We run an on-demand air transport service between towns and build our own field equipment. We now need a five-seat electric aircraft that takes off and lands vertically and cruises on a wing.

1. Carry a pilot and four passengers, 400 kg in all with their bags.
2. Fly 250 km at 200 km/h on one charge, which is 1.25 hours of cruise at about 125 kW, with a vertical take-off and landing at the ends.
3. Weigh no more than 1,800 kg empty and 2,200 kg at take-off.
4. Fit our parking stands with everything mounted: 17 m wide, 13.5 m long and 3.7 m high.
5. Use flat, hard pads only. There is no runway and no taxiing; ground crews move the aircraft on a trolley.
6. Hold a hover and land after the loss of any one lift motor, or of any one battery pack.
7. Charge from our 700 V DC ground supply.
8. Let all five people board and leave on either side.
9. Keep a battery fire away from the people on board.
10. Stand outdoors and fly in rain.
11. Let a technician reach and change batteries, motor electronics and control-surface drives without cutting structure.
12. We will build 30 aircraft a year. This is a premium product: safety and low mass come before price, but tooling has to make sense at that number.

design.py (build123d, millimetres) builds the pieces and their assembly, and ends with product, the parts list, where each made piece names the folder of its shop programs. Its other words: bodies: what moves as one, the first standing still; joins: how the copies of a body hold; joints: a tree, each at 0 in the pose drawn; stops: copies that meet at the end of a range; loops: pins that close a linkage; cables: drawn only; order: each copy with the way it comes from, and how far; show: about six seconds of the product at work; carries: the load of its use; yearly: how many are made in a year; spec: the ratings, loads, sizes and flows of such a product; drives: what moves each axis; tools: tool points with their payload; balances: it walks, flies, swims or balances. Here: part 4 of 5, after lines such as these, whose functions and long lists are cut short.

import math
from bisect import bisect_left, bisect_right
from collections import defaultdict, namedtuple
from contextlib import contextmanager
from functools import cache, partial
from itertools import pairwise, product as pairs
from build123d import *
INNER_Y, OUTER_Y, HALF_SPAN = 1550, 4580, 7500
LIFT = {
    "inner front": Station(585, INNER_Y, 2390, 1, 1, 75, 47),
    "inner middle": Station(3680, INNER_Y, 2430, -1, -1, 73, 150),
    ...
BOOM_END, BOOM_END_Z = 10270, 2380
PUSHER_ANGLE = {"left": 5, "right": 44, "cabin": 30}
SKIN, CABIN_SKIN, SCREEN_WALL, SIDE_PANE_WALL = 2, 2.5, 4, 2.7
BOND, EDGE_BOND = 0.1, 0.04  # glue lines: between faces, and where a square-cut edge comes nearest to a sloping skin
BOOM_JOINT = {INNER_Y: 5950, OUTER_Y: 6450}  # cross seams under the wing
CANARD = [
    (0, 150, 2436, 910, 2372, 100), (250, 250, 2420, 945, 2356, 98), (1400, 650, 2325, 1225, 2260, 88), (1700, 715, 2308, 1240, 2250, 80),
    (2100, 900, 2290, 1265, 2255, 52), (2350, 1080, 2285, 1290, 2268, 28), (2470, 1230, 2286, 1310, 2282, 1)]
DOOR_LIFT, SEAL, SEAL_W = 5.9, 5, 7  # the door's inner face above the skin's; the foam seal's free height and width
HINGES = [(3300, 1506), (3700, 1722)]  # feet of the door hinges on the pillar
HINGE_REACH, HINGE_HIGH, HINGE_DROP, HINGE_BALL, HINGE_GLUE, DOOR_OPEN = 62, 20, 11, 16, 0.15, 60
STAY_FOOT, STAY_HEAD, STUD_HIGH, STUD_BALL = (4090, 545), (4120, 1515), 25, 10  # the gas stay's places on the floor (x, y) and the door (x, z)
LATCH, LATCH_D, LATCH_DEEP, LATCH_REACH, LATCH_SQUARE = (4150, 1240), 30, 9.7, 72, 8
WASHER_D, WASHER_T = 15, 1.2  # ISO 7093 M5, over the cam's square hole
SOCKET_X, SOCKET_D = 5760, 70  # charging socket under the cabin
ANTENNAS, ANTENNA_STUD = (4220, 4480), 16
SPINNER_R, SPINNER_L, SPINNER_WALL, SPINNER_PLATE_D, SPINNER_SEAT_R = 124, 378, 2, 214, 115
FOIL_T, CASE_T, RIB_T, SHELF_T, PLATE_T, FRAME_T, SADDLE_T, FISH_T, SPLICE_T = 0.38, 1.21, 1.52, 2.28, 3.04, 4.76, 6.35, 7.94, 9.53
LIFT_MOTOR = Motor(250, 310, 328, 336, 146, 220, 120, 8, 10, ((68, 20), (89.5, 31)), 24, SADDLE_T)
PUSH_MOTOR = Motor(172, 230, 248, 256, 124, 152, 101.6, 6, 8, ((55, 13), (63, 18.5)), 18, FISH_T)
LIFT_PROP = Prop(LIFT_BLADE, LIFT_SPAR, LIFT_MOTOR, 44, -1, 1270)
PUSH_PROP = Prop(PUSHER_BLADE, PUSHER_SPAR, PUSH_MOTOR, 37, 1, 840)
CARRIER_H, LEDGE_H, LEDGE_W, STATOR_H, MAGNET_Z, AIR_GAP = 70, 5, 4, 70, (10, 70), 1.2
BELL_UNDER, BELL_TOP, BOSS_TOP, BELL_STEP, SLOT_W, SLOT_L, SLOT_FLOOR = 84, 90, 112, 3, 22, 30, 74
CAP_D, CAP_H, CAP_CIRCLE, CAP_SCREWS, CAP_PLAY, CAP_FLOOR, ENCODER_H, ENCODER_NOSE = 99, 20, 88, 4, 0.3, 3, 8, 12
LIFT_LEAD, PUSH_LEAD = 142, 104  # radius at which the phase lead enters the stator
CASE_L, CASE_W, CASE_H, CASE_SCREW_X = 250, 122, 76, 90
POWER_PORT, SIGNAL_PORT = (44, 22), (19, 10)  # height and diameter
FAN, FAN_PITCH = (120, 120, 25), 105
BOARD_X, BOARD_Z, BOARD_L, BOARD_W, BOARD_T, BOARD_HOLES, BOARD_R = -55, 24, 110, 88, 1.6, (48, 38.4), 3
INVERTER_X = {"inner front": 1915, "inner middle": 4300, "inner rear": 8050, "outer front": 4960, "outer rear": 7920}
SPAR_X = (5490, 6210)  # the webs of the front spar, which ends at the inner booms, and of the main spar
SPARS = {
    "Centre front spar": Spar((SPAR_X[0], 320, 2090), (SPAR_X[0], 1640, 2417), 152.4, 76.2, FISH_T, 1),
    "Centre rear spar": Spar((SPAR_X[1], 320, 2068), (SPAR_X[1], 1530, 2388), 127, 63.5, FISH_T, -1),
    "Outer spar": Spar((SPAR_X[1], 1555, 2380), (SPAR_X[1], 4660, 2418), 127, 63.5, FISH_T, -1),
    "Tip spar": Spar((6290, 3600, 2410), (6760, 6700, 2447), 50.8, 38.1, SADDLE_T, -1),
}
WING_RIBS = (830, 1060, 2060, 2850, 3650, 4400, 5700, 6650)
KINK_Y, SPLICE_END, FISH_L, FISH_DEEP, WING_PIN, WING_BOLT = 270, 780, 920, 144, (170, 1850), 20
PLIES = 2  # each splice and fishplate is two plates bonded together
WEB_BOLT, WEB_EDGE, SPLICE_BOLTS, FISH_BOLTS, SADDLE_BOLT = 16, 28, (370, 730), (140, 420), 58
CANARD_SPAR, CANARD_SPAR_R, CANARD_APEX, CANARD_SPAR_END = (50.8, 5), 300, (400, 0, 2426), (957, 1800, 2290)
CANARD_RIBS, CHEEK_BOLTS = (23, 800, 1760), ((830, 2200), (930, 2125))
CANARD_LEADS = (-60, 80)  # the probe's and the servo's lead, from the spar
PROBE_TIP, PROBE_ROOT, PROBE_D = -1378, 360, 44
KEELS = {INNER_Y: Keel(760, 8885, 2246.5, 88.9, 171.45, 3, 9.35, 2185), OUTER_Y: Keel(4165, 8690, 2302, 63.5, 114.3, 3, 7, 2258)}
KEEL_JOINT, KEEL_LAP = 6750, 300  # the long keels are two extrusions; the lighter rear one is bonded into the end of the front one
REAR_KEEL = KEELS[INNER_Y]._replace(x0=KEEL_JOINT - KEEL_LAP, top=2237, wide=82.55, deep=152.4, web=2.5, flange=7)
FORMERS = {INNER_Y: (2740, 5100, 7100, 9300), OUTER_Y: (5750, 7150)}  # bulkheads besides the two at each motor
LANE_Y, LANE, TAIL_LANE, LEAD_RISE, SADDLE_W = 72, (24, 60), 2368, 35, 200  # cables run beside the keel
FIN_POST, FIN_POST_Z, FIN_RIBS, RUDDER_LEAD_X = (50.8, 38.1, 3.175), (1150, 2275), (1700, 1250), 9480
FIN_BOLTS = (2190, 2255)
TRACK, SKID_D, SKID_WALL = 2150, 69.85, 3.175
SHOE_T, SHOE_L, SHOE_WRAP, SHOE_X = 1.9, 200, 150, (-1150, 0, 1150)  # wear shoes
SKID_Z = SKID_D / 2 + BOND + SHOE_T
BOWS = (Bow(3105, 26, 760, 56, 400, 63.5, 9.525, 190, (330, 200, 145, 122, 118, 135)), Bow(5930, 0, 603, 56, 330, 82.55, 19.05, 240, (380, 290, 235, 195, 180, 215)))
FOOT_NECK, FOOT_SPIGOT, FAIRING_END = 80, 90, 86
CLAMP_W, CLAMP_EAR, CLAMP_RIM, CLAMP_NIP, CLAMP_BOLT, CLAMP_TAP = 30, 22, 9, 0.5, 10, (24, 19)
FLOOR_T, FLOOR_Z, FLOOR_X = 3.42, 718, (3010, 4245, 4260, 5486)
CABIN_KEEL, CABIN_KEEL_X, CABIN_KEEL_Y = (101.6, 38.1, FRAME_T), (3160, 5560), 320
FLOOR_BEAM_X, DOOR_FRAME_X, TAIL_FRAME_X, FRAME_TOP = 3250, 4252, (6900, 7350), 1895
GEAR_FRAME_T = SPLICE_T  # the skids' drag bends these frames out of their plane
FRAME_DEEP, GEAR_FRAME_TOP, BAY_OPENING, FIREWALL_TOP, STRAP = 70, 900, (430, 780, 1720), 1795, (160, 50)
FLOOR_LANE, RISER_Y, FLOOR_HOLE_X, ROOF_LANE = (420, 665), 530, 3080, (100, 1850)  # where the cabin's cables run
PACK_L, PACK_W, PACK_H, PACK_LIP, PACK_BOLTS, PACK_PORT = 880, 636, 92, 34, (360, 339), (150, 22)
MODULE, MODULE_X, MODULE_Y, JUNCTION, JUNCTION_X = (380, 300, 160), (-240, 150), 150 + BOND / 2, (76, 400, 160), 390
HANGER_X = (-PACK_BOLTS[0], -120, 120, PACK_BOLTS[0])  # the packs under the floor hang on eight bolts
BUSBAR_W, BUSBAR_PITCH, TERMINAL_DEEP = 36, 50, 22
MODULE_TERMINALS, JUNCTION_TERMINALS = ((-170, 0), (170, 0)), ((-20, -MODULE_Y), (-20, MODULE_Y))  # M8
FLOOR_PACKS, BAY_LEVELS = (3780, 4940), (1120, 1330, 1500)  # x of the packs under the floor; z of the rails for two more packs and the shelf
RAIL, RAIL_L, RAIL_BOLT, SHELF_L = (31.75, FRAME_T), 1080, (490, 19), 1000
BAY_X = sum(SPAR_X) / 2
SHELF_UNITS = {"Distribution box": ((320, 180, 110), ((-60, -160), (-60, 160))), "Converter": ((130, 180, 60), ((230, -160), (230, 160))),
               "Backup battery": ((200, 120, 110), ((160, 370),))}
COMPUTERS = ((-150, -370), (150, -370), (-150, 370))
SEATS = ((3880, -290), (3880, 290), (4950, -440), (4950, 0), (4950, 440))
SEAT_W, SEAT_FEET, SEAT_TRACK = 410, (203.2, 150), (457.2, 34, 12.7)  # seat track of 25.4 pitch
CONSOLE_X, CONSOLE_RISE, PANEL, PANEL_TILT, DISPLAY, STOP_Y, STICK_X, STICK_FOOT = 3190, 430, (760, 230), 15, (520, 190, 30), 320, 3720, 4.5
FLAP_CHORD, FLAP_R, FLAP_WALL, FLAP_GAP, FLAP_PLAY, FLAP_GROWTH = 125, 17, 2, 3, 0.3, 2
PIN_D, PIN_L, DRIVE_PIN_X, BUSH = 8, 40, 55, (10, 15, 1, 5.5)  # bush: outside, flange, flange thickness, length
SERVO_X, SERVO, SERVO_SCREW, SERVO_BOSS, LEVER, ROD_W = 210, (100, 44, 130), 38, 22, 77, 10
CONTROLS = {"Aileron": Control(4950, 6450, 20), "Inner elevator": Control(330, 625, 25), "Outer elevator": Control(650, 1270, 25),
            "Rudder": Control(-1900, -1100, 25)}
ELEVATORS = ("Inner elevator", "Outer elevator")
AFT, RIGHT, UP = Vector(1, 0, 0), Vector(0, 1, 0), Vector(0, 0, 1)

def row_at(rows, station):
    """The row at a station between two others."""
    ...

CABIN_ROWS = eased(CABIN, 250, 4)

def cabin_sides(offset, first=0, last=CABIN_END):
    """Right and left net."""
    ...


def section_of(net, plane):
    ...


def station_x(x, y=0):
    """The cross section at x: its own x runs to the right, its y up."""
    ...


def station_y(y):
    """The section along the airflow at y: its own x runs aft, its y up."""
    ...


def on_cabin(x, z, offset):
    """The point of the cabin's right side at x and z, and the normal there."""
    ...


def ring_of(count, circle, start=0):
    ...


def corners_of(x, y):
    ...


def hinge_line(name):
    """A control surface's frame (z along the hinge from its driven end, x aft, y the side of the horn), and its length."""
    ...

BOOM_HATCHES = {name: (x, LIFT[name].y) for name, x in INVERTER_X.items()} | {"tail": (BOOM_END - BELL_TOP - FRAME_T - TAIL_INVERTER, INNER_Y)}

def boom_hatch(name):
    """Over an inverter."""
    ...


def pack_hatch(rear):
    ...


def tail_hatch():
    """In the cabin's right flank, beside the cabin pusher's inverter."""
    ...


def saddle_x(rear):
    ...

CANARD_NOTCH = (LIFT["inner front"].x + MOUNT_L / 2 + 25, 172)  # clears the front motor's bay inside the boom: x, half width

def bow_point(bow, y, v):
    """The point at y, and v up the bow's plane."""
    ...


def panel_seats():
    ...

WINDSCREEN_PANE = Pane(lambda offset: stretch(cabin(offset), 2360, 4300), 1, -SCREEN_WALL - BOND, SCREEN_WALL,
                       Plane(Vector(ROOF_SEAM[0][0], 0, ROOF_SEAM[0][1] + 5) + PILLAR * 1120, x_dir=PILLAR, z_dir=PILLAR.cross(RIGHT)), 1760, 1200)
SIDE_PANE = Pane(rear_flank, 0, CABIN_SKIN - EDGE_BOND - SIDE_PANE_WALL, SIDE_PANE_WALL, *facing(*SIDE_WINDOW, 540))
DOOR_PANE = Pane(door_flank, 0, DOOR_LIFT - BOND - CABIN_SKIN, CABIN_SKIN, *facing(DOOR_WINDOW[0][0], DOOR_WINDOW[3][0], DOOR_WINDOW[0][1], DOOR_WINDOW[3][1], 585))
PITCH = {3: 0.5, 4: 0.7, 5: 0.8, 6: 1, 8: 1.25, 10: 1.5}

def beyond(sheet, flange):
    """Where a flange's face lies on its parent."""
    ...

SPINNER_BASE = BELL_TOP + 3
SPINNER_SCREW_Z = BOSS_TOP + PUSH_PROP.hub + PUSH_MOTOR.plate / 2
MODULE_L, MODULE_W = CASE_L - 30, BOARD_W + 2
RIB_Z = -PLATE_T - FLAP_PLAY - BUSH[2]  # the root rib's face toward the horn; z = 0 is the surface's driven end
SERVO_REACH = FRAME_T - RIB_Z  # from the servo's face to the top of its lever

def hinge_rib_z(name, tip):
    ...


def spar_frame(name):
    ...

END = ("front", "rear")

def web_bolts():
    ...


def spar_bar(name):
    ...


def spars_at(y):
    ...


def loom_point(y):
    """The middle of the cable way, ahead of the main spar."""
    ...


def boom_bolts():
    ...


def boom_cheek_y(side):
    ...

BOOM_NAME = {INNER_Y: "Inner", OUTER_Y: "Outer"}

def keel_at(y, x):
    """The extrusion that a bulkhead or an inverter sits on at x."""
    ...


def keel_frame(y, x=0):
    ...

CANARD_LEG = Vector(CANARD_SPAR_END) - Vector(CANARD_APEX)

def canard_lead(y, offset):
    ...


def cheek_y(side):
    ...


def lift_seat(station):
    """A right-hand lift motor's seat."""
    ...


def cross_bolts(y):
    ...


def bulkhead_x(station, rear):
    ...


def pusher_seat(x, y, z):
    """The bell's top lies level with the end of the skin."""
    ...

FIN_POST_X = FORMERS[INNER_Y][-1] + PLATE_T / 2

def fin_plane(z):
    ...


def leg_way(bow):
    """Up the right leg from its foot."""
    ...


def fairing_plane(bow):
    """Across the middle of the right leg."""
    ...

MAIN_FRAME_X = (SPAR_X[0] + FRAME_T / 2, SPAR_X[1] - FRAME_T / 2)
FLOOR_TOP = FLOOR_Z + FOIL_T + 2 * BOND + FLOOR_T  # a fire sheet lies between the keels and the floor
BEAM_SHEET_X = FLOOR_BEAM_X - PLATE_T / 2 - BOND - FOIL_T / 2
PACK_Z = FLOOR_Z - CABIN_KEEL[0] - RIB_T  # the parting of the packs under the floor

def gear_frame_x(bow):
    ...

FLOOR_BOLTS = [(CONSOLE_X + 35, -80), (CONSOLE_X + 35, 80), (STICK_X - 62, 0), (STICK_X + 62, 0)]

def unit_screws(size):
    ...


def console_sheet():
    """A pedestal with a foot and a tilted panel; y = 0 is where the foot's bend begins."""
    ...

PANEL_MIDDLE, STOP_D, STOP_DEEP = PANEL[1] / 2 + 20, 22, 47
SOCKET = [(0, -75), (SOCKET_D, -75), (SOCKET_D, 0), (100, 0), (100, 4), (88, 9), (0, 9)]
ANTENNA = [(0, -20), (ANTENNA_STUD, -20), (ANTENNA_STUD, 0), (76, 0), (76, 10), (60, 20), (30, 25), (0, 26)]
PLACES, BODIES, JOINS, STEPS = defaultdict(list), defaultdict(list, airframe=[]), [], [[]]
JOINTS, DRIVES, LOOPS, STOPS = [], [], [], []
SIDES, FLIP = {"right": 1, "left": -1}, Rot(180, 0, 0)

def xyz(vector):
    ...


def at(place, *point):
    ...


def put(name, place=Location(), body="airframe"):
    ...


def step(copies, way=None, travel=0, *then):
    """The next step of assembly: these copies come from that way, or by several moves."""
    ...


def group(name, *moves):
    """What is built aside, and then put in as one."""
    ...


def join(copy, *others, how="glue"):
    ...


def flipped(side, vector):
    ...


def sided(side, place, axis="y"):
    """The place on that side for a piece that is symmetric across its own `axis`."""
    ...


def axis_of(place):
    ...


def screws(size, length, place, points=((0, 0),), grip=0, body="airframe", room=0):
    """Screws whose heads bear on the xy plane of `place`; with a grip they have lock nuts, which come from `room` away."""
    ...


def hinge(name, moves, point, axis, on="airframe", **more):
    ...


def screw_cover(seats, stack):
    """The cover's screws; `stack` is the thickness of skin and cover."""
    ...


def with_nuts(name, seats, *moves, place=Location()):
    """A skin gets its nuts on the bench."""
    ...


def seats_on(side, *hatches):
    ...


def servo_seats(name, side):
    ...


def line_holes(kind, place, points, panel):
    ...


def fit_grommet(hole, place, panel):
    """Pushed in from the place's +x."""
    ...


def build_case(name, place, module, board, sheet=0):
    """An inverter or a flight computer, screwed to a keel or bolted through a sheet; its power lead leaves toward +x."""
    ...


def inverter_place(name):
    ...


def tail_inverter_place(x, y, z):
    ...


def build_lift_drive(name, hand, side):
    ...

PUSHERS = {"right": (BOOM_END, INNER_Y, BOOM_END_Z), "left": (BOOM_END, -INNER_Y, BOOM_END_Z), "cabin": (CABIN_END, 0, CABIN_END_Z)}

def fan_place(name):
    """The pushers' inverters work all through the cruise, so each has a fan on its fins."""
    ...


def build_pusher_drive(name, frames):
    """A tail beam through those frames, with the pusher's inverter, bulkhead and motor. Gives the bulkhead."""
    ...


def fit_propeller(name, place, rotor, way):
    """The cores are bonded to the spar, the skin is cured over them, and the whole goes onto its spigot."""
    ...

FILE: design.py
def fit_propellers():
    for (name, station), (hand, side) in pairs(LIFT.items(), SIDES.items()):
        rotor, angle = f"{name} {hand} rotor", getattr(station, hand)
        hub = sided(side, lift_seat(station)) * Pos(0, 0, BOSS_TOP) * Rot(0, 0, angle - 90)
        fit_propeller("Lift propeller " + ("CCW" if station.hand * side > 0 else "CW"), hub * Pos(0, 0, LIFT_PROP.hub / 2), rotor, axis_of(hub))
        step(put("Hub plate", hub * Pos(0, 0, LIFT_PROP.hub + LIFT_MOTOR.plate / 2), rotor), axis_of(hub), 20)
        screws(10, 70, hub * Pos(0, 0, LIFT_PROP.hub + LIFT_MOTOR.plate), ring_of(LIFT_MOTOR.hub_bolts, LIFT_MOTOR.hub_circle), body=rotor)
        turn_bell(rotor, "Lift", angle - 90)
    for name, end in PUSHERS.items():
        rotor, hub = f"{name} pusher", Location(pusher_seat(*end)) * Rot(0, 0, PUSHER_ANGLE[name] - 90)
        fit_propeller("Pusher propeller", hub * Pos(0, 0, BOSS_TOP + PUSH_PROP.hub / 2) * FLIP, rotor, AFT)
        step(put("Spinner plate", hub * Pos(0, 0, SPINNER_SCREW_Z), rotor), AFT, 20)
        screws(8, 65, hub * Pos(0, 0, SPINNER_SCREW_Z + PUSH_MOTOR.plate / 2), ring_of(PUSH_MOTOR.hub_bolts, PUSH_MOTOR.hub_circle), body=rotor)
        step(put("Spinner", hub * Pos(0, 0, SPINNER_BASE), rotor), AFT, 70)
        for k in range(4):
            screws(4, 16, hub * Rot(0, 0, 45 + 90 * k) * Pos(SPINNER_SEAT_R, 0, SPINNER_SCREW_Z) * Rot(0, 90, 0), body=rotor)
        turn_bell(rotor, "Pusher", PUSHER_ANGLE[name] - 90)


def turn_bell(rotor, kind, angle):
    """Brings the bell's tapped holes under the propeller's."""
    name = f"{kind} motor bell"
    PLACES[name][next(int(copy.split("-")[-1]) - 1 for copy in BODIES[rotor] if copy.startswith(name))] *= Rot(0, 0, angle)


def control_place(name, side, local, axis="z"):
    """The two fins are alike; ailerons and elevators are mirror images."""
    place = Location(hinge_line(name)[0]) * local
    return Pos(0, (side - 1) * INNER_Y) * place if name == "Rudder" else sided(side, place, axis)


def build_control(name, hand, side):
    """The surface between its hinge ribs, with the servo, goes into the first skin. A pushrod closes the parallelogram. Gives the ribs."""
    place, length = partial(control_place, name, side), hinge_line(name)[1]
    flap, lever, rod = (f"{hand} {name.lower()}{part}" for part in ("", " servo", " pushrod"))
    out = axis_of(place(Location(), "y"))
    horn_side = place(Pos(0, 1)).position - place(Location()).position
    with group(flap, -horn_side, 200):
        surface = step(put(name, place(Location(), "y"), flap))
        pins = step([put("Dowel 8x40", place(Pos(x, 0, z), "y"), flap) for x, z in ((0, RIB_Z - FRAME_T - 1), (DRIVE_PIN_X, -PLATE_T - 1))], -out, PIN_L)
        join(surface, *pins, step(put("Dowel 8x40", place(Pos(0, 0, length + FLAP_GROWTH + 6.5 - PIN_L), "y"), flap), out, PIN_L))
        join(step(put("Horn", place(Pos(0, 0, -PLATE_T / 2)), flap), -out, 15), surface, *pins)
        ribs = []
        for tip, s in enumerate((-1, 1)):
            z = hinge_rib_z(name, tip)
            with group(f"{flap} rib {tip + 1}", out * s, 15):
                ribs.append(step(put(f"{name} {('root', 'tip')[tip]} rib", place(Pos(0, 0, z)))))
                join(step(put("Hinge bush", place(Pos(0, 0, z - s * FRAME_T / 2) * Rot(180 * tip, 0, 0), "y")), out * -s, 10), ribs[-1], how="press")
                if name in ELEVATORS[:2 - tip]:
                    line_holes("Hole", place(Pos(-100, 0, z)), [(0, 0)], ribs[-1])
        mount = place(Pos(-SERVO_X, 0, -SERVO_REACH), "x")
        by = step([put("Servo", mount), put("Servo lever", mount, lever)], horn_side, 100)
        screws(5, 16, place(Pos(-SERVO_X, 0, RIB_Z), "y"), ring_of(2, 2 * SERVO_SCREW))
    lid = put("Rudder servo cover", Pos(0, (side - 1) * INNER_Y)) if name == "Rudder" else put(f"{name} servo cover {hand}")
    step(lid, horn_side, 80)
    screw_cover(servo_seats(name, side), 2 * SKIN)
    step(put("Pushrod", place(Pos(-SERVO_X / 2, LEVER, ROD_W / 2)), rod), horn_side, 40)
    ends = {body: place(Pos(x, LEVER), "y") for body, x in ((lever, -SERVO_X), (flap, 0))}
    step([put("Shoulder screw", end, body) for body, end in ends.items()], out, 24)
    step([put("Lock nut M6", end * Pos(0, 0, -PLATE_T) * FLIP, body) for body, end in ends.items()], -out, 9)
    travel = [-CONTROLS[name].travel, CONTROLS[name].travel]
    hinge(lever, lever, mount.position, out, range=travel)
    hinge(rod, rod, at(ends[lever], 0, 0, ROD_W / 2), out, lever, range=travel)
    hinge(flap, flap, place(Pos(0, 0, RIB_Z)).position, out, range=travel)
    LOOPS.append({"between": [rod, flap], "at": xyz(at(ends[flap], 0, 0, ROD_W / 2)), "axis": xyz(out)})
    DRIVES.append({"joint": lever, "by": by, "rated": 60, "peak": 100, "speed": 60})
    return ribs


def build_wing():
    """Gives the saddles of each inner boom."""
    names = {y: f"Wing rib {k}" for k, y in enumerate(WING_RIBS, 1)} | {boom_cheek_y(-1): "Wing inner cheek", boom_cheek_y(1): "Wing outer cheek"}
    ribs = {(y, side): put(name, station_y(side * y)) for (y, name), side in pairs(names.items(), SIDES.values())}
    step(list(ribs.values()))
    for name, side in pairs(SPARS, SIDES.values()):
        frame = sided(side, spar_frame(name), "x")
        way = axis_of(frame) * (-1 if name.startswith("Centre") else 1)
        join(step(put(name, frame), way, spar_bar(name).length), *(ribs[y, side] for y in names if name in spars_at(y)))
    saddles = defaultdict(list)
    for (rear, end), back in zip(enumerate(END), (-1, 1)):
        plies = [station_x(SPAR_X[rear] + back * SPLICE_T * (k + 0.5)) for k in range(PLIES)]
        join(*(step(put(f"Splice {end}", ply), AFT * back, 30) for ply in plies))
        for side in SIDES.values():
            if rear:
                join(*(step(put("Fishplate", sided(side, ply, "z")), AFT, 30) for ply in plies))
            saddles[INNER_Y, side].append(hanger := step(put(f"Saddle {end}", sided(side, station_x(saddle_x(rear)), "z")), AFT * back, 20))
            line_holes("Lane", station_x(saddle_x(rear), side * INNER_Y), [(s * LANE_Y, KEELS[INNER_Y].lane) for s in (-1, 1)], hanger)
            for length, plates in sorted({(b.length, b.plates) for b in web_bolts() if b.rear == rear}):
                face = Plane((SPAR_X[rear] + back * plates, 0, 0), x_dir=RIGHT, z_dir=AFT * back)
                screws(WEB_BOLT, length, face, [(side * b.at.X, back * b.at.Y) for b in web_bolts() if (b.rear, b.plates) == (rear, plates)], plates + FISH_T, room=90)
    for (y, side), rib in ribs.items():
        if y < OUTER_Y + LANE_Y:
            line_holes("Loom" if y < INNER_Y else "Slot", station_y(side * y), [(loom_point(y).X, loom_point(y).Z)], rib)
    inboard = [rib for (y, side), rib in ribs.items() if y < INNER_Y]
    lower = join(step(put("Centre wing lower skin"), -UP, 500), *inboard)
    upper = join(step(put("Centre wing upper skin"), UP, 500), lower, *inboard)
    for hand, side in SIDES.items():
        under = with_nuts(f"Wing lower skin {hand}", servo_seats("Aileron", side), RIGHT * side - UP, 1, UP * -500)
        held = [ribs[y, side] for y in names if y > INNER_Y] + build_control("Aileron", hand, side)
        join(under, lower, *held)
        join(step(put(f"Wing upper skin {hand}"), RIGHT * side + UP * 2, 1, UP * 500), under, upper, *held)
    return saddles


def build_canard():
    heading, aft = flipped(-1, -CANARD_LEG).normalized(), Vector(CANARD_LEG.X, 0, CANARD_LEG.Z)
    spar = step(put("Canard spar", Plane(flipped(-1, Vector(CANARD_SPAR_END)), x_dir=heading, z_dir=heading.cross(aft))))
    ribs = step([put("Probe rib", station_y(side * CANARD_RIBS[0])) for side in SIDES.values()], -AFT, 60)
    join(step(put("Air data probe", Plane((PROBE_ROOT, 0, CANARD[0][2]), x_dir=RIGHT, z_dir=-AFT)), -AFT, 250), *ribs)
    stations = {"Canard inner rib": CANARD_RIBS[1], "Canard inner cheek": cheek_y(-1), "Canard outer cheek": cheek_y(1), "Canard outer rib": CANARD_RIBS[2]}
    for side in SIDES.values():
        ribs = ribs + step([put(name, station_y(side * y)) for name, y in stations.items()], flipped(side, CANARD_LEG).normalized(), 1100)
        line_holes("Hole", station_y(side * CANARD_RIBS[1]), [(p.X, p.Z) for offset in CANARD_LEADS for p in [canard_lead(CANARD_RIBS[1], offset)]], ribs[-4])
    join(spar, *ribs)
    lower = with_nuts("Canard lower skin", [seat for name, side in pairs(ELEVATORS, SIDES.values()) for seat in servo_seats(name, side)], -UP, 300)
    for name, (hand, side) in pairs(ELEVATORS, SIDES.items()):
        ribs = ribs + build_control(name, hand, side)
        join(step(put(f"{name} blister {hand}"), -UP, 70), f"{name} servo cover {hand}-1")
    join(step(put("Canard upper skin"), UP, 300), join(lower, *(rib for rib in ribs if "cheek" not in rib)), *ribs)


def build_boom(y, hand, side, saddles):
    """Keel, bulkheads and drives. Gives the bulkheads by their x."""
    frame = sided(side, keel_frame(y), "x")
    with group(f"{hand} {BOOM_NAME[y].lower()} keel", *((-AFT, KEEL_JOINT - SPAR_X[0] + 300) if y == INNER_Y else (-UP, 150))):
        keel = tail = join(step(put(f"{BOOM_NAME[y]} boom keel", frame)), *saddles)
        flank = [Plane((x, side * (y - KEELS[y].wide / 2), z), z_dir=RIGHT * side) for x, z in cross_bolts(y)]
        join(keel, *step([put(f"{BOOM_NAME[y]} keel bush", place) for place in flank], RIGHT, 100))
    if y == OUTER_Y:
        cheek = Plane((0, side * (boom_cheek_y(1) + FRAME_T / 2), 0), x_dir=AFT, z_dir=RIGHT * side)
        screws(10, 90, cheek, [(x, -side * z) for x, z in boom_bolts()], KEELS[y].wide + 2 * FRAME_T)
    else:
        tail = join(step(put("Inner boom rear keel", sided(side, keel_frame(y, REAR_KEEL.x1), "x")), AFT, KEEL_LAP + 20), keel)
    names = {x: f"{BOOM_NAME[y]} former {k}" for k, x in enumerate(FORMERS[y], 1)}
    names |= {bulkhead_x(s, rear): f"{name.capitalize()} bulkhead {rear + 1}" for name, s in LIFT.items() if s.y == y for rear in (0, 1)}
    plates = {x: put(name, sided(side, station_x(x, y), "z")) for x, name in sorted(names.items())}
    for way in (-1, 1):
        step([copy for x, copy in plates.items() if (x - BOOM_JOINT[y]) * way > 0], AFT * way, 4400 if way < 0 else 1850)
    for x in (x for x in plates if KEELS[y].x0 < x < KEELS[y].x1):
        join(keel if x < KEEL_JOINT else tail, plates[x])
    stations = {name: s for name, s in LIFT.items() if s.y == y}
    passed = [x for x in plates if x > KEELS[y].x0] if y == INNER_Y else FORMERS[y]
    for x in passed:
        lanes = (-side, side) if y == INNER_Y and x < INVERTER_X["inner rear"] else (side,)
        line_holes("Lane", station_x(x, side * y), [(s * LANE_Y, KEELS[y].lane if x < KEELS[y].x1 else TAIL_LANE) for s in lanes], plates[x])
    for name, station in stations.items():
        if station.x > CANARD_NOTCH[0]:
            x = bulkhead_x(station, INVERTER_X[name] > station.x)
            line_holes("Lane", station_x(x, side * y), [(0, keel_at(y, x).top + LEAD_RISE)], plates[x])
        build_lift_drive(name, hand, side)
    if y == INNER_Y:
        plates[BOOM_END] = build_pusher_drive(hand, list(plates.values())[-2:])
    return plates


def close_boom(y, hand, plates):
    for rear, end in enumerate(END):
        held = [copy for x, copy in plates.items() if (x > BOOM_JOINT[y]) == rear]
        belly = join(step(put(f"{BOOM_NAME[y]} boom {end} belly {hand}"), -UP, 1300), *held)
        names = [name for name, (x, boom_y) in BOOM_HATCHES.items() if boom_y == y and (x > BOOM_JOINT[y]) == rear]
        seats = seats_on(SIDES[hand], *map(boom_hatch, names))
        join(with_nuts(f"{BOOM_NAME[y]} boom {end} deck {hand}", seats, UP, 400), belly, *held)
        step([put(f"{name.capitalize()} inverter cover", Pos(0, (SIDES[hand] - 1) * y)) for name in names], UP, 80)
        screw_cover(seats, 2 * SKIN)


def build_fin(hand, side, plates):
    shift = Pos(0, (side - 1) * INNER_Y)
    post = step(put("Fin post", Plane((FIN_POST_X, side * INNER_Y, FIN_POST_Z[0]), x_dir=-RIGHT, z_dir=UP)), AFT, 50)
    screws(8, 20, Location(station_x(FIN_POST_X - PLATE_T, side * INNER_Y)) * Rot(0, 180, 0), [(0, z) for z in FIN_BOLTS], PLATE_T + FIN_POST[2])
    close_boom(INNER_Y, hand, plates)
    ribs = step([put(f"Fin rib {k}", shift * Location(fin_plane(z))) for k, z in enumerate(FIN_RIBS, 1)], -UP, 600)
    join(post, *ribs)
    port, belly = with_nuts("Fin port skin", servo_seats("Rudder", side), -RIGHT, 250, place=shift), f"Inner boom rear belly {hand}-1"
    ribs = ribs + build_control("Rudder", hand, side)
    join(step(put("Fin starboard skin", shift), RIGHT, 250), join(port, belly, *ribs), belly, *ribs)


def build_gear():
    """Gives the ribs that hold the fairings."""
    ribs, skids = {}, []
    for (rear, bow), inward in zip(enumerate(BOWS), (AFT, -AFT)):
        end, corner = END[rear].capitalize(), Vector(bow.x, TRACK / 2, SKID_Z)
        with group(f"{END[rear]} bow", *((AFT, 120) if rear else ())):
            plane = Plane(corner + leg_way(bow) * FOOT_NECK, x_dir=leg_way(bow), z_dir=leg_way(bow).cross(-RIGHT))
            tube, feet = step(put(f"{end} bow", plane)), []
            for side in SIDES.values():
                down = flipped(side, -leg_way(bow))
                ribs[rear, side] = join(step(put(f"{end} fairing rib", sided(side, fairing_plane(bow), "z")), down, 400), tube)
                feet.append(join(step(put(f"{end} skid elbow", sided(side, Plane(corner, x_dir=inward, z_dir=inward.cross(leg_way(bow))), "z")), down, 100), tube))
        if not rear:
            skids = step([put("Skid", Location(station_x(bow.x + FOOT_NECK, side * TRACK / 2)) * Pos(0, SKID_Z)) for side in SIDES.values()], AFT, 100)
        for skid, elbow in zip(skids, feet):
            join(skid, elbow)
    for skid, side in zip(skids, SIDES.values()):
        middle = Location(station_x((BOWS[0].x + BOWS[1].x) / 2, side * TRACK / 2))
        join(skid, *step([put("Wear shoe", middle * Pos(0, SKID_Z, x) * Rot(0, 0, -90 - SHOE_WRAP / 2)) for x in SHOE_X], -UP, 40))
    return ribs


def build_pack(place):
    """Four modules in series and a junction unit between tray and lid; the origin is in the parting."""
    floor = place * Pos(0, 0, RIB_T + BOND - PACK_H)
    tray = step(put("Battery pack shell", place * Pos(0, 0, RIB_T / 2 - PACK_H)))
    rows = [step([put("Battery module", floor * Pos(x, s * MODULE_Y)) for x in MODULE_X], UP, 180) for s in (-1, 1)]
    for left, right in zip(*rows):  # bonded flank to flank, each pair spans the tray
        join(tray, join(left, right), right)
    join(tray, step(put("Battery junction unit", floor * Pos(JUNCTION_X, 0)), UP, 120))
    top, reach = floor * Pos(0, 0, MODULE[2] + PLATE_T), MODULE_TERMINALS[1][0]
    links = [("Busbar", BUSBAR_PITCH, top * Pos(x + reach + BUSBAR_PITCH / 2, s * MODULE_Y)) for s in (-1, 1) for x in MODULE_X]
    for name, pitch, link in [*links, ("Bridge busbar", 2 * MODULE_Y, top * Pos(MODULE_X[0] - reach, 0) * Rot(0, 0, 90))]:
        step(put(name, link * Pos(0, 0, -PLATE_T / 2)), UP, 20)
        screws(8, 20, link, ring_of(2, pitch))
    lid = step(put("Battery pack shell", place * Pos(0, 0, PACK_H - RIB_T / 2) * FLIP), UP, 110)
    for s, shell in ((-1, tray), (1, lid)):
        fit_grommet(PACK_PORT[1], place * Pos((PACK_L - RIB_T) / 2, s * PACK_PORT[0], s * PACK_H / 2), shell)


PACKS = [Pos(x, 0, PACK_Z) for x in FLOOR_PACKS] + [Pos(BAY_X, 0, z + RIB_T) * Rot(0, 0, turn) for z, turn in zip(BAY_LEVELS, (90, -90))]
SHELF = Pos(BAY_X, 0, BAY_LEVELS[2] + PLATE_T)
CONSOLE = Location(station_x(CONSOLE_X)) * Pos(0, FLOOR_TOP + console_sheet().radius + SHELF_T)
PANEL_FACE = CONSOLE * beyond(console_sheet(), console_sheet().flanges[1]) * Pos(0, PANEL_MIDDLE, SHELF_T / 2)


def build_cabin():
    """Everything under the wing but the sides and the roof. Gives the belly, the frames and the fairing ribs."""
    with group("skid gear"):
        fairing_ribs = build_gear()
    frames = defaultdict(list)
    for end, bow in zip(END, BOWS):
        top, back, bolts = bow_point(bow, 0, bow.height), bow.d / 2 + CLAMP_RIM, corners_of(bow.clamp, bow.d / 2 + CLAMP_BOLT)
        for side, (half, way) in pairs(SIDES.values(), (("cap", 1), ("block", -1))):
            clamp = Plane(top + RIGHT * (side * bow.clamp - CLAMP_W / 2), x_dir=UP * way, z_dir=RIGHT)
            join(step(put(f"{end.capitalize()} gear clamp {half}", clamp), AFT * way, 100), f"{end.capitalize()} bow-1", how="clamp")
        screws(10, 10 * round(back / 10) + 15, Plane(top + AFT * back, x_dir=RIGHT, z_dir=AFT), bolts)
        frames["low"].append(step(put(f"{end.capitalize()} gear frame", station_x(gear_frame_x(bow))), -AFT, 30))
        screws(10, 25, Plane(top - AFT * (back + GEAR_FRAME_T), x_dir=RIGHT, z_dir=-AFT), bolts)
    belly = with_nuts("Cabin belly", seats_on(1, pack_hatch(0), pack_hatch(1)), -UP, 380)
    step(put("Charging socket", socket_place()), socket_place().z_dir, 90)
    step(put("Charging socket nut", socket_place()), -socket_place().z_dir, 75)
    frames["low"].append(step(put("Floor beam", station_x(FLOOR_BEAM_X)), UP, 300))
    join(step(put("Beam fire sheet", station_x(BEAM_SHEET_X)), UP, 300), frames["low"][-1])
    for name, x, thick in (("Door", DOOR_FRAME_X, PLATE_T), ("Front main", MAIN_FRAME_X[0], FRAME_T), ("Rear main", MAIN_FRAME_X[1], FRAME_T)):
        frames[name] = [step(put(f"{name} frame half", sided(side, station_x(x), "z")), UP, 300) for side in SIDES.values()]
        _, _, keel, crown, *_ = row_at(CABIN_ROWS, x)
        for z in (keel + 60, keel + 170) + (crown - FRAME_DEEP / 2 - 3,) * (name == "Door"):
            join(step(put("Frame strap", Location(station_x(x + (thick + PLATE_T) / 2 + BOND)) * Pos(0, z)), AFT, 20), *frames[name])
    join(belly, *frames["low"], *frames["Door"], *frames["Front main"])
    for x, frame in ((FLOOR_BEAM_X, frames["low"][2]), (DOOR_FRAME_X, frames["Door"][0]), (MAIN_FRAME_X[0], frames["Front main"][0])):
        line_holes("Slot", station_x(x), [FLOOR_LANE], frame)
    for side, frame in zip(SIDES.values(), frames["Front main"]):
        line_holes("Hole", station_x(MAIN_FRAME_X[0]), [(side * ROOF_LANE[0], ROOF_LANE[1])], frame)
    with group("floor packs", -AFT, 75, UP * 400):
        frame = Plane((CABIN_KEEL_X[0], CABIN_KEEL_Y, FLOOR_Z - CABIN_KEEL[0] / 2), x_dir=-UP, z_dir=AFT)
        keels = step([put(f"Cabin keel {hand}", sided(side, frame, "x")) for hand, side in SIDES.items()])
        for k, place in enumerate(PACKS[:2], 1):
            with group(f"battery pack {k}", -UP, 110):
                build_pack(place)
            screws(8, 20, place * Pos(0, 0, -RIB_T) * FLIP, [(x, s * PACK_BOLTS[1]) for x, s in pairs(HANGER_X, (-1, 1))], 2 * RIB_T + FRAME_T)
    for keel, *halves in zip(keels, frames["Door"], frames["Front main"]):
        join(keel, frames["low"][2], *halves)
    build_bay()
    join(step(put("Fire wall", station_x(SPAR_X[0] - BOND - FOIL_T / 2)), -AFT, 30), *frames["Front main"])
    for rear, end in enumerate(END):
        with group(f"{end} floor", UP, 60, UP * 60 if rear else AFT * -250):
            sheet = join(step(put(f"{end.capitalize()} fire sheet", Pos(0, 0, FLOOR_Z + BOND + FOIL_T / 2))), *keels)
            build_floor(rear, join(step(put(f"{end.capitalize()} floor", Pos(0, 0, FLOOR_TOP - FLOOR_T / 2)), UP, 20), sheet))
    with group("cabin tail", AFT, 300):
        tail = step([put(f"Tail frame {k}", station_x(x)) for k, x in enumerate(TAIL_FRAME_X, 1)])
        frames["tail"] = tail + [build_pusher_drive("cabin", tail)]
    return belly, frames, fairing_ribs

def build_bay():
    """Two packs and the avionics shelf on rails between the main frames."""
    for level, z in enumerate(BAY_LEVELS):
        for turn in (0, 180):
            face = Pos(BAY_X, 0, z) * Rot(0, 0, turn) * Pos(SPAR_X[0] + FRAME_T - BAY_X, 0)
            step(put("Bay rail", face * Location(Plane((0, -RAIL_L / 2, 0), x_dir=AFT, z_dir=RIGHT))), Plane(face).x_dir, 40)
            screws(6, 20, face * Location(Plane((-FRAME_T, 0, -RAIL_BOLT[1]), x_dir=RIGHT, z_dir=-AFT)), ring_of(2, 2 * RAIL_BOLT[0]), FRAME_T + RAIL[1])
        with group(f"battery pack {level + 3}" if level < 2 else "avionics shelf", UP, 1000):
            build_pack(PACKS[level + 2]) if level < 2 else build_shelf()
        thick = 2 * RIB_T if level < 2 else PLATE_T
        screws(8, 20, Pos(BAY_X, 0, z + thick), corners_of(*PACK_BOLTS[::-1]), thick + RAIL[1], room=50)


def computer_place(x, y):
    """Its socket faces the shelf's edge."""
    return SHELF * Pos(x, y) * Rot(0, 0, 180 * (x > 0))


def build_shelf():
    step(put("Shelf", SHELF * Pos(0, 0, -PLATE_T / 2)))
    for k, (x, y) in enumerate(COMPUTERS, 1):
        build_case(f"flight computer {k}", computer_place(x, y), "Inertial unit", "Flight computer board", PLATE_T)
    for name, (size, places) in SHELF_UNITS.items():
        step([put(name, SHELF * Pos(x, y)) for x, y in places], UP, 150)
        screws(5, 16, SHELF * Pos(0, 0, -PLATE_T) * FLIP, [(x + u, -y) for x, y in places for u, _ in unit_screws(size)])


def build_floor(rear, floor):
    if not rear:
        line_holes("Slot", Pos(0, 0, FLOOR_TOP - FLOOR_T / 2), [(FLOOR_HOLE_X, 0)], floor)
        line_holes("Hole", CONSOLE, [(0, 40)], step(put("Console", CONSOLE), UP, 30))
        step(put("Side stick", Pos(STICK_X, 0, FLOOR_TOP)), UP, 30)
        for points, thick in ((FLOOR_BOLTS[:2], SHELF_T), (FLOOR_BOLTS[2:], STICK_FOOT)):
            screws(6, 16, Pos(0, 0, FLOOR_TOP + thick), points, thick + FLOOR_T + BOND + FOIL_T)
        out, button = axis_of(PANEL_FACE), PANEL_FACE * Pos(STOP_Y, 0)
        step(put("Display", PANEL_FACE), out, 20)
        screws(4, 10, PANEL_FACE * Pos(0, 0, -SHELF_T) * FLIP, ring_of(2, 400))
        step(put("Stop button", button), out, 20)
        step(put("Stop button nut", button), -out, 20)
        step(put("Stop contacts", button), -out, 20)
    for x, y in (seat for seat in SEATS if (seat[0] > DOOR_FRAME_X) == rear):
        join(floor, *step([put("Seat track", Pos(x, y + s * SEAT_FEET[1], FLOOR_TOP + BOND)) for s in (-1, 1)], UP, 20))
        seat = Pos(x, y, FLOOR_TOP + BOND + SEAT_TRACK[2])
        step(put("Seat", seat), UP, 20)
        screws(8, 20, seat * Pos(0, 0, 8), corners_of(*SEAT_FEET))


@cache
def door_hinges():
    """The places of the base and the arm of each right-hand hinge."""
    feet = [on_cabin(x, z, CABIN_SKIN + BOND) for x, z in HINGES]
    balls = [point + normal * HINGE_HIGH for point, normal in feet]
    axis, places = (balls[1] - balls[0]).normalized(), []
    for (point, normal), ball in zip(feet, balls):
        base = Plane(point, x_dir=normal.cross(axis), z_dir=normal)
        arm = Location(base) * Pos(0, 0, HINGE_HIGH)
        for _ in range(3):  # the arm swings about its ball until its pad lies on the door
            pad = at(arm, HINGE_REACH, 0, -HINGE_DROP)
            under, slope = on_cabin(pad.X, pad.Z, DOOR_LIFT + CABIN_SKIN)
            roll = math.atan(slope.dot(Plane(arm).y_dir) / slope.dot(axis_of(arm)))
            arm *= Rot(-math.degrees(roll), math.degrees(((pad - under).dot(slope) - HINGE_GLUE) / HINGE_REACH), 0)
        places.append((base, arm))
    return balls[0], axis, places


@cache
def stay_brackets():
    point, normal = on_cabin(*STAY_HEAD, DOOR_LIFT - BOND)
    return Pos(*STAY_FOOT, FLOOR_TOP + BOND), Location(Plane(point, x_dir=AFT - normal * normal.X, z_dir=-normal))


def stay_length(angle):
    (ball, axis, _), (foot, head) = door_hinges(), (at(place, 0, 0, STUD_HIGH) for place in stay_brackets())
    return (ball + (head - ball).rotate(Axis((0, 0, 0), axis), angle) - foot).length


def fit_stay(hand, side):
    """The gas stay lifts the unlatched door, holds it open and ends its travel. Gives the door's bracket, the tube and the rod."""
    (low, high), rod, tube = (sided(side, place) for place in stay_brackets()), f"{hand} stay", f"{hand} stay tube"
    foot, head = at(low, 0, 0, STUD_HIGH), at(high, 0, 0, STUD_HIGH)
    along = (head - foot).normalized()
    ends = [Plane(point, x_dir=AFT - along * along.X, z_dir=along * way) for point, way in ((head, -1), (foot, 1))]
    fixed, *parts = step([put("Stay bracket", low), put("Stay bracket", high, f"{hand} door"), put("Stay tube", ends[0], tube), put("Stay rod", ends[1], rod)], UP, 20, RIGHT * side * 300)
    join(fixed, "Front floor-1")
    JOINTS.append({"name": rod, "type": "ball", "on": "airframe", "moves": rod, "at": xyz(foot), "axis": xyz(along), "range": [-25, 25]})
    JOINTS.append({"name": tube, "type": "slide", "on": rod, "moves": tube, "at": xyz((foot + head) / 2), "axis": xyz(along),
                   "range": [0, stay_length(DOOR_OPEN) - stay_length(0)]})
    LOOPS.append({"type": "ball", "between": [tube, f"{hand} door"], "at": xyz(head), "axis": xyz(AFT)})
    return parts


def build_door(hand, side, flank, stay):
    door_body, handle = f"{hand} door", f"{hand} latch"
    point, normal = on_cabin(*LATCH, DOOR_LIFT + CABIN_SKIN + BOND)
    latch, (ball, axis, hinges) = Location(Plane(point, x_dir=normal.cross(UP), z_dir=normal)), door_hinges()
    out, cam = flipped(side, normal), latch * Pos(0, 0, -LATCH_DEEP - FRAME_T)
    seal = join(step(put(f"Door seal {hand}"), RIGHT * side, 400), flank)
    with group(door_body, RIGHT * side, 400):
        leaf = step(put(f"Door {hand}", body=door_body))
        join(step(put(f"Door window {hand}", sided(side, DOOR_PANE.base), door_body), RIGHT * -side, 300), leaf)
        lock = step([put("Latch body", sided(side, latch), door_body), put("Latch handle", sided(side, latch), handle)], out, 20)
        join(leaf, lock[0], stay[0])
    for base, arm in hinges:
        pair = step([put("Hinge base", sided(side, base)), put("Hinge arm", sided(side, arm), door_body)], flipped(side, base.z_dir), 30)
        join(pair[0], flank)
        join(pair[1], leaf)
    step(put("Latch cam", sided(side, cam * Pos(0, 0, FRAME_T / 2)), handle), -out, 40, AFT * -150, RIGHT * side * -350)
    step(put("Washer M5", sided(side, cam * FLIP), handle), -out, 10)
    screws(5, 8, sided(side, cam * Pos(0, 0, -WASHER_T) * FLIP), body=handle)
    hinge(door_body, door_body, flipped(side, ball), flipped(side, axis) * side, range=[0, DOOR_OPEN], after={handle: 90}, holds_by=stay[1:])  # by its gas pressure
    hinge(handle, handle, flipped(side, point), out, door_body, range=[0, 90], holds_by=lock)
    STOPS.extend([{"joint": door_body, "at": 0, "between": [leaf, seal]}, {"joint": door_body, "at": DOOR_OPEN, "between": stay[1:]}])


@cache
def on_centre_line(x, end):
    """The outside of the cabin's keel (end 0) or crown (end -1)."""
    before, here, after = (section_of(cabin_sides(CABIN_SKIN + BOND)[0], station_x(x + d))[end] for d in (-1, 0, 1))
    return Plane(here, x_dir=after - before, z_dir=(after - before).cross(RIGHT if end else -RIGHT))


antenna_place, socket_place = partial(on_centre_line, end=-1), partial(on_centre_line, SOCKET_X, 0)


def close_cabin(belly, frames, fairing_ribs):
    flanks = []
    for k, (hand, side) in enumerate(SIDES.items()):
        held = [frames[name][k] for name in ("Door", "Front main", "Rear main")] + frames["low"][:2] + frames["tail"]
        seats, tail_seats, stay = [sided(side, seat) for seat in panel_seats()], seats_on(side, tail_hatch()), fit_stay(hand, side)
        flanks.append(join(with_nuts(f"Cabin side {hand}", seats + tail_seats, RIGHT * side, 800), belly, *held))
        with group(f"{hand} side panel", RIGHT * side, 500):
            join(step(put(f"Side panel {hand}")), step(put(f"Side window {hand}", sided(side, SIDE_PANE.base)), RIGHT * -side, 300))
        screw_cover(seats, 2 * CABIN_SKIN)
        step(put(f"Cabin inverter cover {hand}"), RIGHT * side, 80)
        screw_cover(tail_seats, CABIN_SKIN + SKIN)
        build_door(hand, side, flanks[-1], stay)
        for rear, end in enumerate(END):
            join(*(join(step(put(f"{end.capitalize()} strut fairing {half} {hand}"), Vector(way, 0.38 * side, -0.5), 62, Vector(150 * way, 270 * side, 150)), fairing_ribs[rear, side])
                   for half, way in (("nose", -1), ("tail", 1))))
    for rear, end in enumerate(END):
        step(put(f"{end.capitalize()} battery cover"), -UP, 150)
        screw_cover(seats_on(1, pack_hatch(rear)), CABIN_SKIN + SKIN)
    with group("roof", UP, 600):
        roof = step(put("Cabin roof"))
        join(roof, step(put("Windscreen", WINDSCREEN_PANE.base), -WINDSCREEN_PANE.base.z_dir, 400), *flanks, *frames["Door"])
        for place in map(antenna_place, ANTENNAS):
            join(step(put("Satellite antenna", place), place.z_dir, 30), roof)


def build_aircraft():
    belly, frames, fairing_ribs = build_cabin()
    with group("wing", UP, 400):
        saddles = build_wing()
    for x, back in zip(SPAR_X, (-1, 1)):
        screws(WING_BOLT, 50, Plane((x + back * PLIES * SPLICE_T, 0, WING_PIN[1]), x_dir=RIGHT, z_dir=AFT * back), ring_of(2, 2 * WING_PIN[0]), PLIES * SPLICE_T + FRAME_T)
    close_cabin(belly, frames, fairing_ribs)
    plates = {(y, side): build_boom(y, hand, side, saddles[y, side]) for y, (hand, side) in pairs(KEELS, SIDES.items())}
    with group("canard", UP, 500):
        build_canard()
    for hand, side in SIDES.items():
        cheek = Plane((0, side * (cheek_y(1) + FISH_T / 2), 0), x_dir=AFT, z_dir=RIGHT * side)
        screws(8, 120, cheek, [(x, -side * z) for x, z in CHEEK_BOLTS], KEELS[INNER_Y].wide + 2 * FISH_T)
        close_boom(OUTER_Y, hand, plates[OUTER_Y, side])
        build_fin(hand, side, plates[INNER_Y, side])
    fit_propellers()


# ================================================================ cables
CABLES, POWER, PHASE, SIGNAL = [], 16, 14, 6


def cable(d, corners, side=1):
    """Straight runs through the corners, joined by bends of at least three diameters' radius."""
    corners = [flipped(side, Vector(p)) for p in corners]
    ways = [(b - a).normalized() for a, b in zip(corners, corners[1:])]
    through = [(corners[0], ways[0])]
    for corner, before, after in zip(corners[1:], ways, ways[1:]):
        back = max(3.2 * d * math.tan(math.radians(before.get_angle(after) / 2)), d)
        through += [(corner - before * back, before), (corner + after * back, after)]
    through.append((corners[-1], ways[-1]))
    CABLES.append({"d": d, "finish": "black rubber" if d == SIGNAL else "orange rubber", "through": [["airframe", xyz(p), xyz(way)] for p, way in through]})


BOX_SIZE, BOX_PLACES = SHELF_UNITS["Distribution box"]
BOX_TOP = at(SHELF, *BOX_PLACES[1], BOX_SIZE[2])
BOX_TIES = ((-120, POWER), (-60, SIGNAL), (0, SIGNAL), (60, SIGNAL), (120, POWER))  # place along the boxes, and diameter
PORT_Z = {POWER: POWER_PORT[0], PHASE: POWER_PORT[0], SIGNAL: SIGNAL_PORT[0]}
ROW = {POWER: 14, PHASE: 14, SIGNAL: -4}  # heights in a lane


def case_way(place, d, end):
    """From outside a case's port at that end to the module's terminal or the board's connector."""
    inside = end * MODULE_L / 2 if d != SIGNAL else BOARD_X + end * (BOARD_L / 2 - 5)
    return [at(place, end * (CASE_L / 2 + 4 * d), 0, PORT_Z[d]), at(place, inside, 0, PORT_Z[d])]


def wing_way(d, along, y, high=None):
    """From the distribution box up into the wing, and out between the spars as far as y."""
    high = (10 if d == POWER else -14) if high is None else high
    start = Vector(BAY_X + along, BOX_TOP.Y - 1.5 * high, BOX_TOP.Z)
    ribs = [loom_point(rib) + Vector(along, 0, high) for rib in WING_RIBS if rib < min(y, OUTER_Y)]
    return [start, (start.X, start.Y, loom_point(KINK_Y).Z + high), loom_point(2 * KINK_Y) + Vector(along, 0, high), *ribs]


def boom_way(d, along, y, lane, row):
    """On from the wing, down into a lane beside that boom's keel."""
    over = loom_point(y + lane * LANE_Y) + Vector(along, 0, 10 if d == POWER else -14)
    return [*wing_way(d, along, y), over, (over.X, over.Y, KEELS[y].lane + row)]


def motor_leads(inverter, seat, lead, side=1):
    """From an inverter to the stator at `lead` and to the encoder. Those of a front motor dip into a lane to pass under the canard."""
    for d, end in ((PHASE, at(seat, *lead, LEDGE_H)), (SIGNAL, at(seat, 0, 0, -CAP_H - ENCODER_H))):
        outside, terminal = case_way(inverter, d, 1)
        turn = end - AFT * 110 if axis_of(seat).X > 0.5 else Vector(end.X, outside.Y, outside.Z)
        y, z = INNER_Y + LANE_Y, KEELS[INNER_Y].lane + ROW[d]
        dip = [(outside.X - 200, y, outside.Z), (outside.X - 420, y, z), (end.X, y, z), end - UP * 70] if end.X < CANARD_NOTCH[0] else [turn]
        cable(d, [terminal, outside, *dip, end], side)


def servo_way(name, side, *points):
    """Through those points of the hinge's frame to the servo's socket, on the right side."""
    return [flipped(side, control_place(name, side, Pos(x, 0, z)).position) for x, z in (*points, (-100, -70), (SERVO[0] / 2 - SERVO_X, -70))]


def fan_way(name):
    return [at(fan_place(name), x, 0, FAN[2] / 2) for x in (-CASE_L / 2 - 30, -FAN[0] / 2)]


def cabin_way(d, k, end):
    """From beside the floor's keel aft, up the side of the battery bay, and down onto `end`; k is the place in the bundle."""
    y, z, x = FLOOR_LANE[0] + 12 * k, FLOOR_LANE[1], end.X
    return [(x, y, z), (x, RISER_Y + 12 * k, z + 300), (x, RISER_Y + 12 * k, BOX_TOP.Z + 5 * d), (x, end.Y, BOX_TOP.Z + 5 * d), end]


def hop(start, end, high, side=1):
    """A lead over the shelf from one unit's top to another's."""
    cable(SIGNAL, [start, (start.X, start.Y, BOX_TOP.Z + high), (end.X, end.Y, BOX_TOP.Z + high), end], side)


def socket_lead(d, pin, along, side=1):
    """From a pin of the charging socket up to a distribution box."""
    inlet, top = Location(socket_place()) * Pos(*pin, SOCKET[0][1]), BOX_TOP + Vector(along, 65, 0)
    cable(d, [inlet.position, at(inlet, 0, 0, -130), (top.X, FLOOR_LANE[0], FLOOR_Z), *cabin_way(d, 0, top)[1:]], side)


def lay_cables():
    # Each drive's place across the wing's cable way, and its lane
    feeds = {"inner front": (-66, 1), "inner middle": (-42, -1), "outer front": (-18, 1), "outer rear": (18, 1), "inner rear": (42, -1)}
    keel, last = REAR_KEEL, FORMERS[INNER_Y][-1]
    for hand, side in SIDES.items():
        for (name, (along, lane)), d in pairs(feeds.items(), (POWER, SIGNAL)):
            y, place = LIFT[name].y, inverter_place(name)
            x, z = (lambda back: at(place, -CASE_L / 2 - back, 0, 0).X), place.position.Z + PORT_Z[d]
            climb = [(x(570), y + lane * LANE_Y, KEELS[y].lane + ROW[d]), (x(320), y + lane * LANE_Y, z)]
            cable(d, boom_way(d, along - math.copysign(12, along) * (d == SIGNAL), y, lane, ROW[d]) + climb + case_way(place, d, -1), side)
        for name, station in LIFT.items():
            motor_leads(inverter_place(name), lift_seat(station), (math.copysign(LIFT_LEAD, INVERTER_X[name] - station.x), 0), side)
        to_tail = lambda row: [(keel.x1 + 30, INNER_Y + LANE_Y, keel.lane + row), (last - 60, INNER_Y + LANE_Y, TAIL_LANE + row), (last + 35, INNER_Y + LANE_Y, TAIL_LANE + row)]
        for d, along in ((POWER, 66), (SIGNAL, 54)):
            cable(d, boom_way(d, along, INNER_Y, 1, ROW[d]) + to_tail(ROW[d]) + case_way(tail_inverter_place(*PUSHERS["right"]), d, -1), side)
        cable(SIGNAL, boom_way(SIGNAL, 72, INNER_Y, 1, -22) + to_tail(-22) + fan_way("right"), side)
        socket_lead(POWER, (0, -SOCKET_D / 4), 15, side)
        fin_root = [(last + 90, INNER_Y + LANE_Y, keel.top + 20), (RUDDER_LEAD_X, INNER_Y, keel.top), (RUDDER_LEAD_X, INNER_Y, keel.top - 130)]
        cable(SIGNAL, boom_way(SIGNAL, 80, INNER_Y, 1, -16) + to_tail(-16) + fin_root + servo_way("Rudder", side, (-100, -190)), side)
        cable(SIGNAL, wing_way(SIGNAL, 0, HALF_SPAN, 10) + [loom_point(OUTER_Y + 160), loom_point(OUTER_Y + 160) + Vector(360, 0, 50)] + servo_way("Aileron", side, (-100, -190)), side)
        lane_y = INNER_Y - LANE_Y
        for along, row, servo in ((-78, -14, ELEVATORS[0]), (-70, -10, ELEVATORS[1]), (-86, -22, None))[:2 + (side > 0)]:
            offset = CANARD_LEADS[bool(servo)]
            entry = canard_lead(lane_y, offset)
            end = servo_way(ELEVATORS[1], side, (-100, 60))[:1] + servo_way(servo, side) if servo else [canard_lead(CANARD_RIBS[0], offset) + RIGHT * gap for gap in (60, -RIB_T / 2)]
            cable(SIGNAL, boom_way(SIGNAL, along, INNER_Y, -1, row) + [(entry.X, lane_y, keel.lane + row), entry, *(canard_lead(CANARD_RIBS[1], offset) + RIGHT * gap for gap in (15, -15)), *end], side)
        hop(at(SHELF, *SHELF_UNITS["Converter"][1][1], SHELF_UNITS["Converter"][0][2]), BOX_TOP + Vector(150, -50, 0), 30, side)
    for end in PUSHERS.values():
        motor_leads(tail_inverter_place(*end), pusher_seat(*end), (0, PUSH_LEAD))
    inverter, start = tail_inverter_place(*PUSHERS["cabin"]), BOX_TOP + Vector(120, -75, 0)
    for d, side, end in ((POWER, 1, case_way(inverter, POWER, -1)), (SIGNAL, -1, case_way(inverter, SIGNAL, -1)), (SIGNAL, -1, fan_way("cabin"))):
        cable(d, [start, start + UP * 80, (SPAR_X[1] + 100, start.Y, start.Z + 80), (TAIL_FRAME_X[0] - 100, 0, end[0].Z), *end], side)
        start += RIGHT * 10
    socket_lead(SIGNAL, (SOCKET_D / 4, 0), 40)
    lay_shelf_cables()
    lay_pack_cables()
    lay_cockpit_cables()


def lay_shelf_cables():
    """From wall to wall: the ties between the distribution boxes, and the 28 V feeders of the converters and the backup battery."""
    (x, y), (long, wide, high) = BOX_PLACES[1], BOX_SIZE
    for along, d in BOX_TIES:
        cable(d, [at(SHELF, x + along, side * (y - wide / 2), high / 2) for side in SIDES.values()])
    size, (_, place) = SHELF_UNITS["Converter"]
    for side in SIDES.values():
        cable(POWER, [at(SHELF, end, y, size[2] / 2) for end in (place[0] - size[0] / 2, x + long / 2)], side)
    size, (place,) = SHELF_UNITS["Backup battery"]
    middle = (place[0] - size[0] / 2 + x + long / 2) / 2
    cable(POWER, [at(SHELF, middle, end, high / 2) for end in (place[1] - size[1] / 2, y + wide / 2)])


def lay_pack_cables():
    """Each pack's power leaves by the lid's port, its management and interlock lead by the tray's."""
    for (k, pack), (d, up) in pairs(enumerate(PACKS), ((POWER, 1), (SIGNAL, -1))):
        side, face = 1 - 2 * (k % 2), JUNCTION_X + JUNCTION[0] / 2
        start, end = flipped(side, at(pack, face, up * PACK_PORT[0], up * PACK_H / 2)), BOX_TOP + Vector(-140 + 60 * (k > 1) + 25 * (d == SIGNAL), 65, 0)
        if k > 1:
            rise = Vector(start.X, RISER_Y + 20 * (d == SIGNAL), start.Z)
            cable(d, [start, rise, (end.X, rise.Y, BOX_TOP.Z + 5 * d), (end.X, end.Y, BOX_TOP.Z + 5 * d), end], side)
        else:
            low = PACK_Z - PACK_H - 25
            under = [start + AFT * 110, (start.X + 220, start.Y, low), (FLOOR_PACKS[1] + PACK_L / 2 + 20, start.Y, low)] if k == 0 else []
            corner = Vector(end.X, start.Y, start.Z if k else PACK_Z)
            cable(d, [start, *under, corner, (end.X, FLOOR_LANE[0], FLOOR_Z), *cabin_way(d, 0, end)[1:]], side)


def lay_cockpit_cables():
    hole = lambda k: Vector(FLOOR_HOLE_X, 12 * k, FLOOR_TOP + 44)
    behind = lambda y, deep: [at(PANEL_FACE, y, 0, -deep), at(PANEL_FACE, y, 0, -deep - 40)]
    starts = {-1: behind(0, 0), 0: [(STICK_X - 42, 0, hole(0).Z)], 1: behind(STOP_Y, STOP_DEEP)}  # display, stick, stop button
    for k, start in starts.items():
        down = Vector(FLOOR_HOLE_X, 12 * k, FLOOR_LANE[1] + 10 * k)
        cable(SIGNAL, [*start, hole(k), down, (FLOOR_HOLE_X, FLOOR_LANE[0] + 12 * k, down.Z), *cabin_way(SIGNAL, k, BOX_TOP + Vector(-25 + 12 * k, 65, 0))])
    for x, y in COMPUTERS:
        side, end = (1 if y > 0 else -1), (1 if x > 0 else -1)
        outside, terminal = case_way(computer_place(x, abs(y)), SIGNAL, -1)
        top = BOX_TOP + Vector(150 * end, 40, 0)
        cable(SIGNAL, [terminal, outside, (outside.X, outside.Y, top.Z + 45), top + UP * 45, top], side)
    for x, side in zip(ANTENNAS, (1, -1)):
        stud, top = antenna_place(x), BOX_TOP + Vector(-140, ROOF_LANE[0] - BOX_TOP.Y, 0)
        cable(SIGNAL, [at(stud, 0, 0, ANTENNA[0][1]), at(stud, 0, 0, -110), (ANTENNAS[1] + 150, *ROOF_LANE), (top.X, *ROOF_LANE), top], side)
    size, (place,) = SHELF_UNITS["Backup battery"]
    hop(at(SHELF, *place, size[2]), BOX_TOP + Vector(150, 70, 0), 30)


# ================================================================ the product
LAMINATE = "bakelite"
BLADE_LAMINATE, SPAR_LAMINATE = "SMC", "pultruded GRP"
CORE_FOAM = "foam"  # rigid PMI foam
SPONGE = "foam"  # closed-cell EPDM
ALLOY, SPAR_ALLOY, SHEET_ALLOY, STAINLESS = "aluminium 6061-T6", "aluminium 7075-T6", "aluminium 5052-H32", "stainless steel 304"
SILVER, GREY, DARK, BLACK, PRIMER = "#dcdde2 paint", "#8d9096 paint", "#35373c paint", "#101114 paint", "#a9b08a paint"
TINTED, ANODISED = "#171b22 plastic", "anodised aluminium"


def made(material, finish, *names):
    return {name: {"folder": name.lower().replace(" ", "_"), "material": material, "finish": finish} for name in names}


def thread(d, start, length, pitch=0, male=False):
    return {"male": male, "d": d, "pitch": pitch or PITCH[d], "from": xyz(start), "to": xyz(Vector(start) + UP * length)}


def terminal_threads(points):
    return [thread(8, (x, y, MODULE[2] - TERMINAL_DEEP), TERMINAL_DEEP) for x, y in points]


def unit_threads(name):
    return [thread(5, (x, y, 0), 16) for x, y in unit_screws(SHELF_UNITS[name][0])]


BOARD_THREADS = [thread(3, (BOARD_X + x, y, BOARD_Z + BOARD_T), 9) for x, y in corners_of(*BOARD_HOLES)]
PIECES = {
    **made(LAMINATE, SILVER, "Centre wing upper skin", "Centre wing lower skin", "Canard upper skin", "Canard lower skin", "Cabin roof", "Cabin belly",
           "Wing upper skin right", "Wing upper skin left", "Wing lower skin right", "Wing lower skin left", "Cabin side right", "Cabin side left",
           "Inner boom front belly right", "Inner boom front belly left", "Inner boom front deck right", "Inner boom front deck left", "Inner boom rear belly right",
           "Inner boom rear belly left", "Inner boom rear deck right", "Inner boom rear deck left", "Outer boom front belly right", "Outer boom front belly left",
           "Outer boom front deck right", "Outer boom front deck left", "Outer boom rear belly right", "Outer boom rear belly left", "Outer boom rear deck right",
           "Outer boom rear deck left", "Inner front inverter cover", "Inner middle inverter cover", "Inner rear inverter cover", "Outer front inverter cover",
           "Outer rear inverter cover", "Tail inverter cover", "Front battery cover", "Rear battery cover", "Cabin inverter cover right", "Cabin inverter cover left", "Aileron servo cover right", "Aileron servo cover left",
           "Inner elevator servo cover right", "Inner elevator servo cover left", "Outer elevator servo cover right", "Outer elevator servo cover left",
           "Inner elevator blister right", "Inner elevator blister left", "Outer elevator blister right", "Outer elevator blister left"),
    **made(LAMINATE, GREY, "Fin port skin", "Fin starboard skin", "Rudder servo cover"),
    **made(LAMINATE, BLACK, "Door right", "Door left", "Side panel right", "Side panel left"),
    **made(SPONGE, "black rubber", "Door seal right", "Door seal left"),
    **made(LAMINATE, DARK, "Front strut fairing nose right", "Front strut fairing nose left", "Front strut fairing tail right", "Front strut fairing tail left",
           "Rear strut fairing nose right", "Rear strut fairing nose left", "Rear strut fairing tail right", "Rear strut fairing tail left"),
    **made(BLADE_LAMINATE, DARK, "Lift propeller CCW", "Lift propeller CW", "Pusher propeller"),
    **made(SPAR_LAMINATE, "#c9c7a8 plastic", "Lift blade spar CCW", "Lift blade spar CW", "Pusher blade spar"),
    **made(CORE_FOAM, "white plastic", "Lift blade core CCW", "Lift blade core CW", "Pusher blade core"),
    **made("acrylic", TINTED, "Windscreen", "Side window right", "Side window left", "Door window right", "Door window left"),
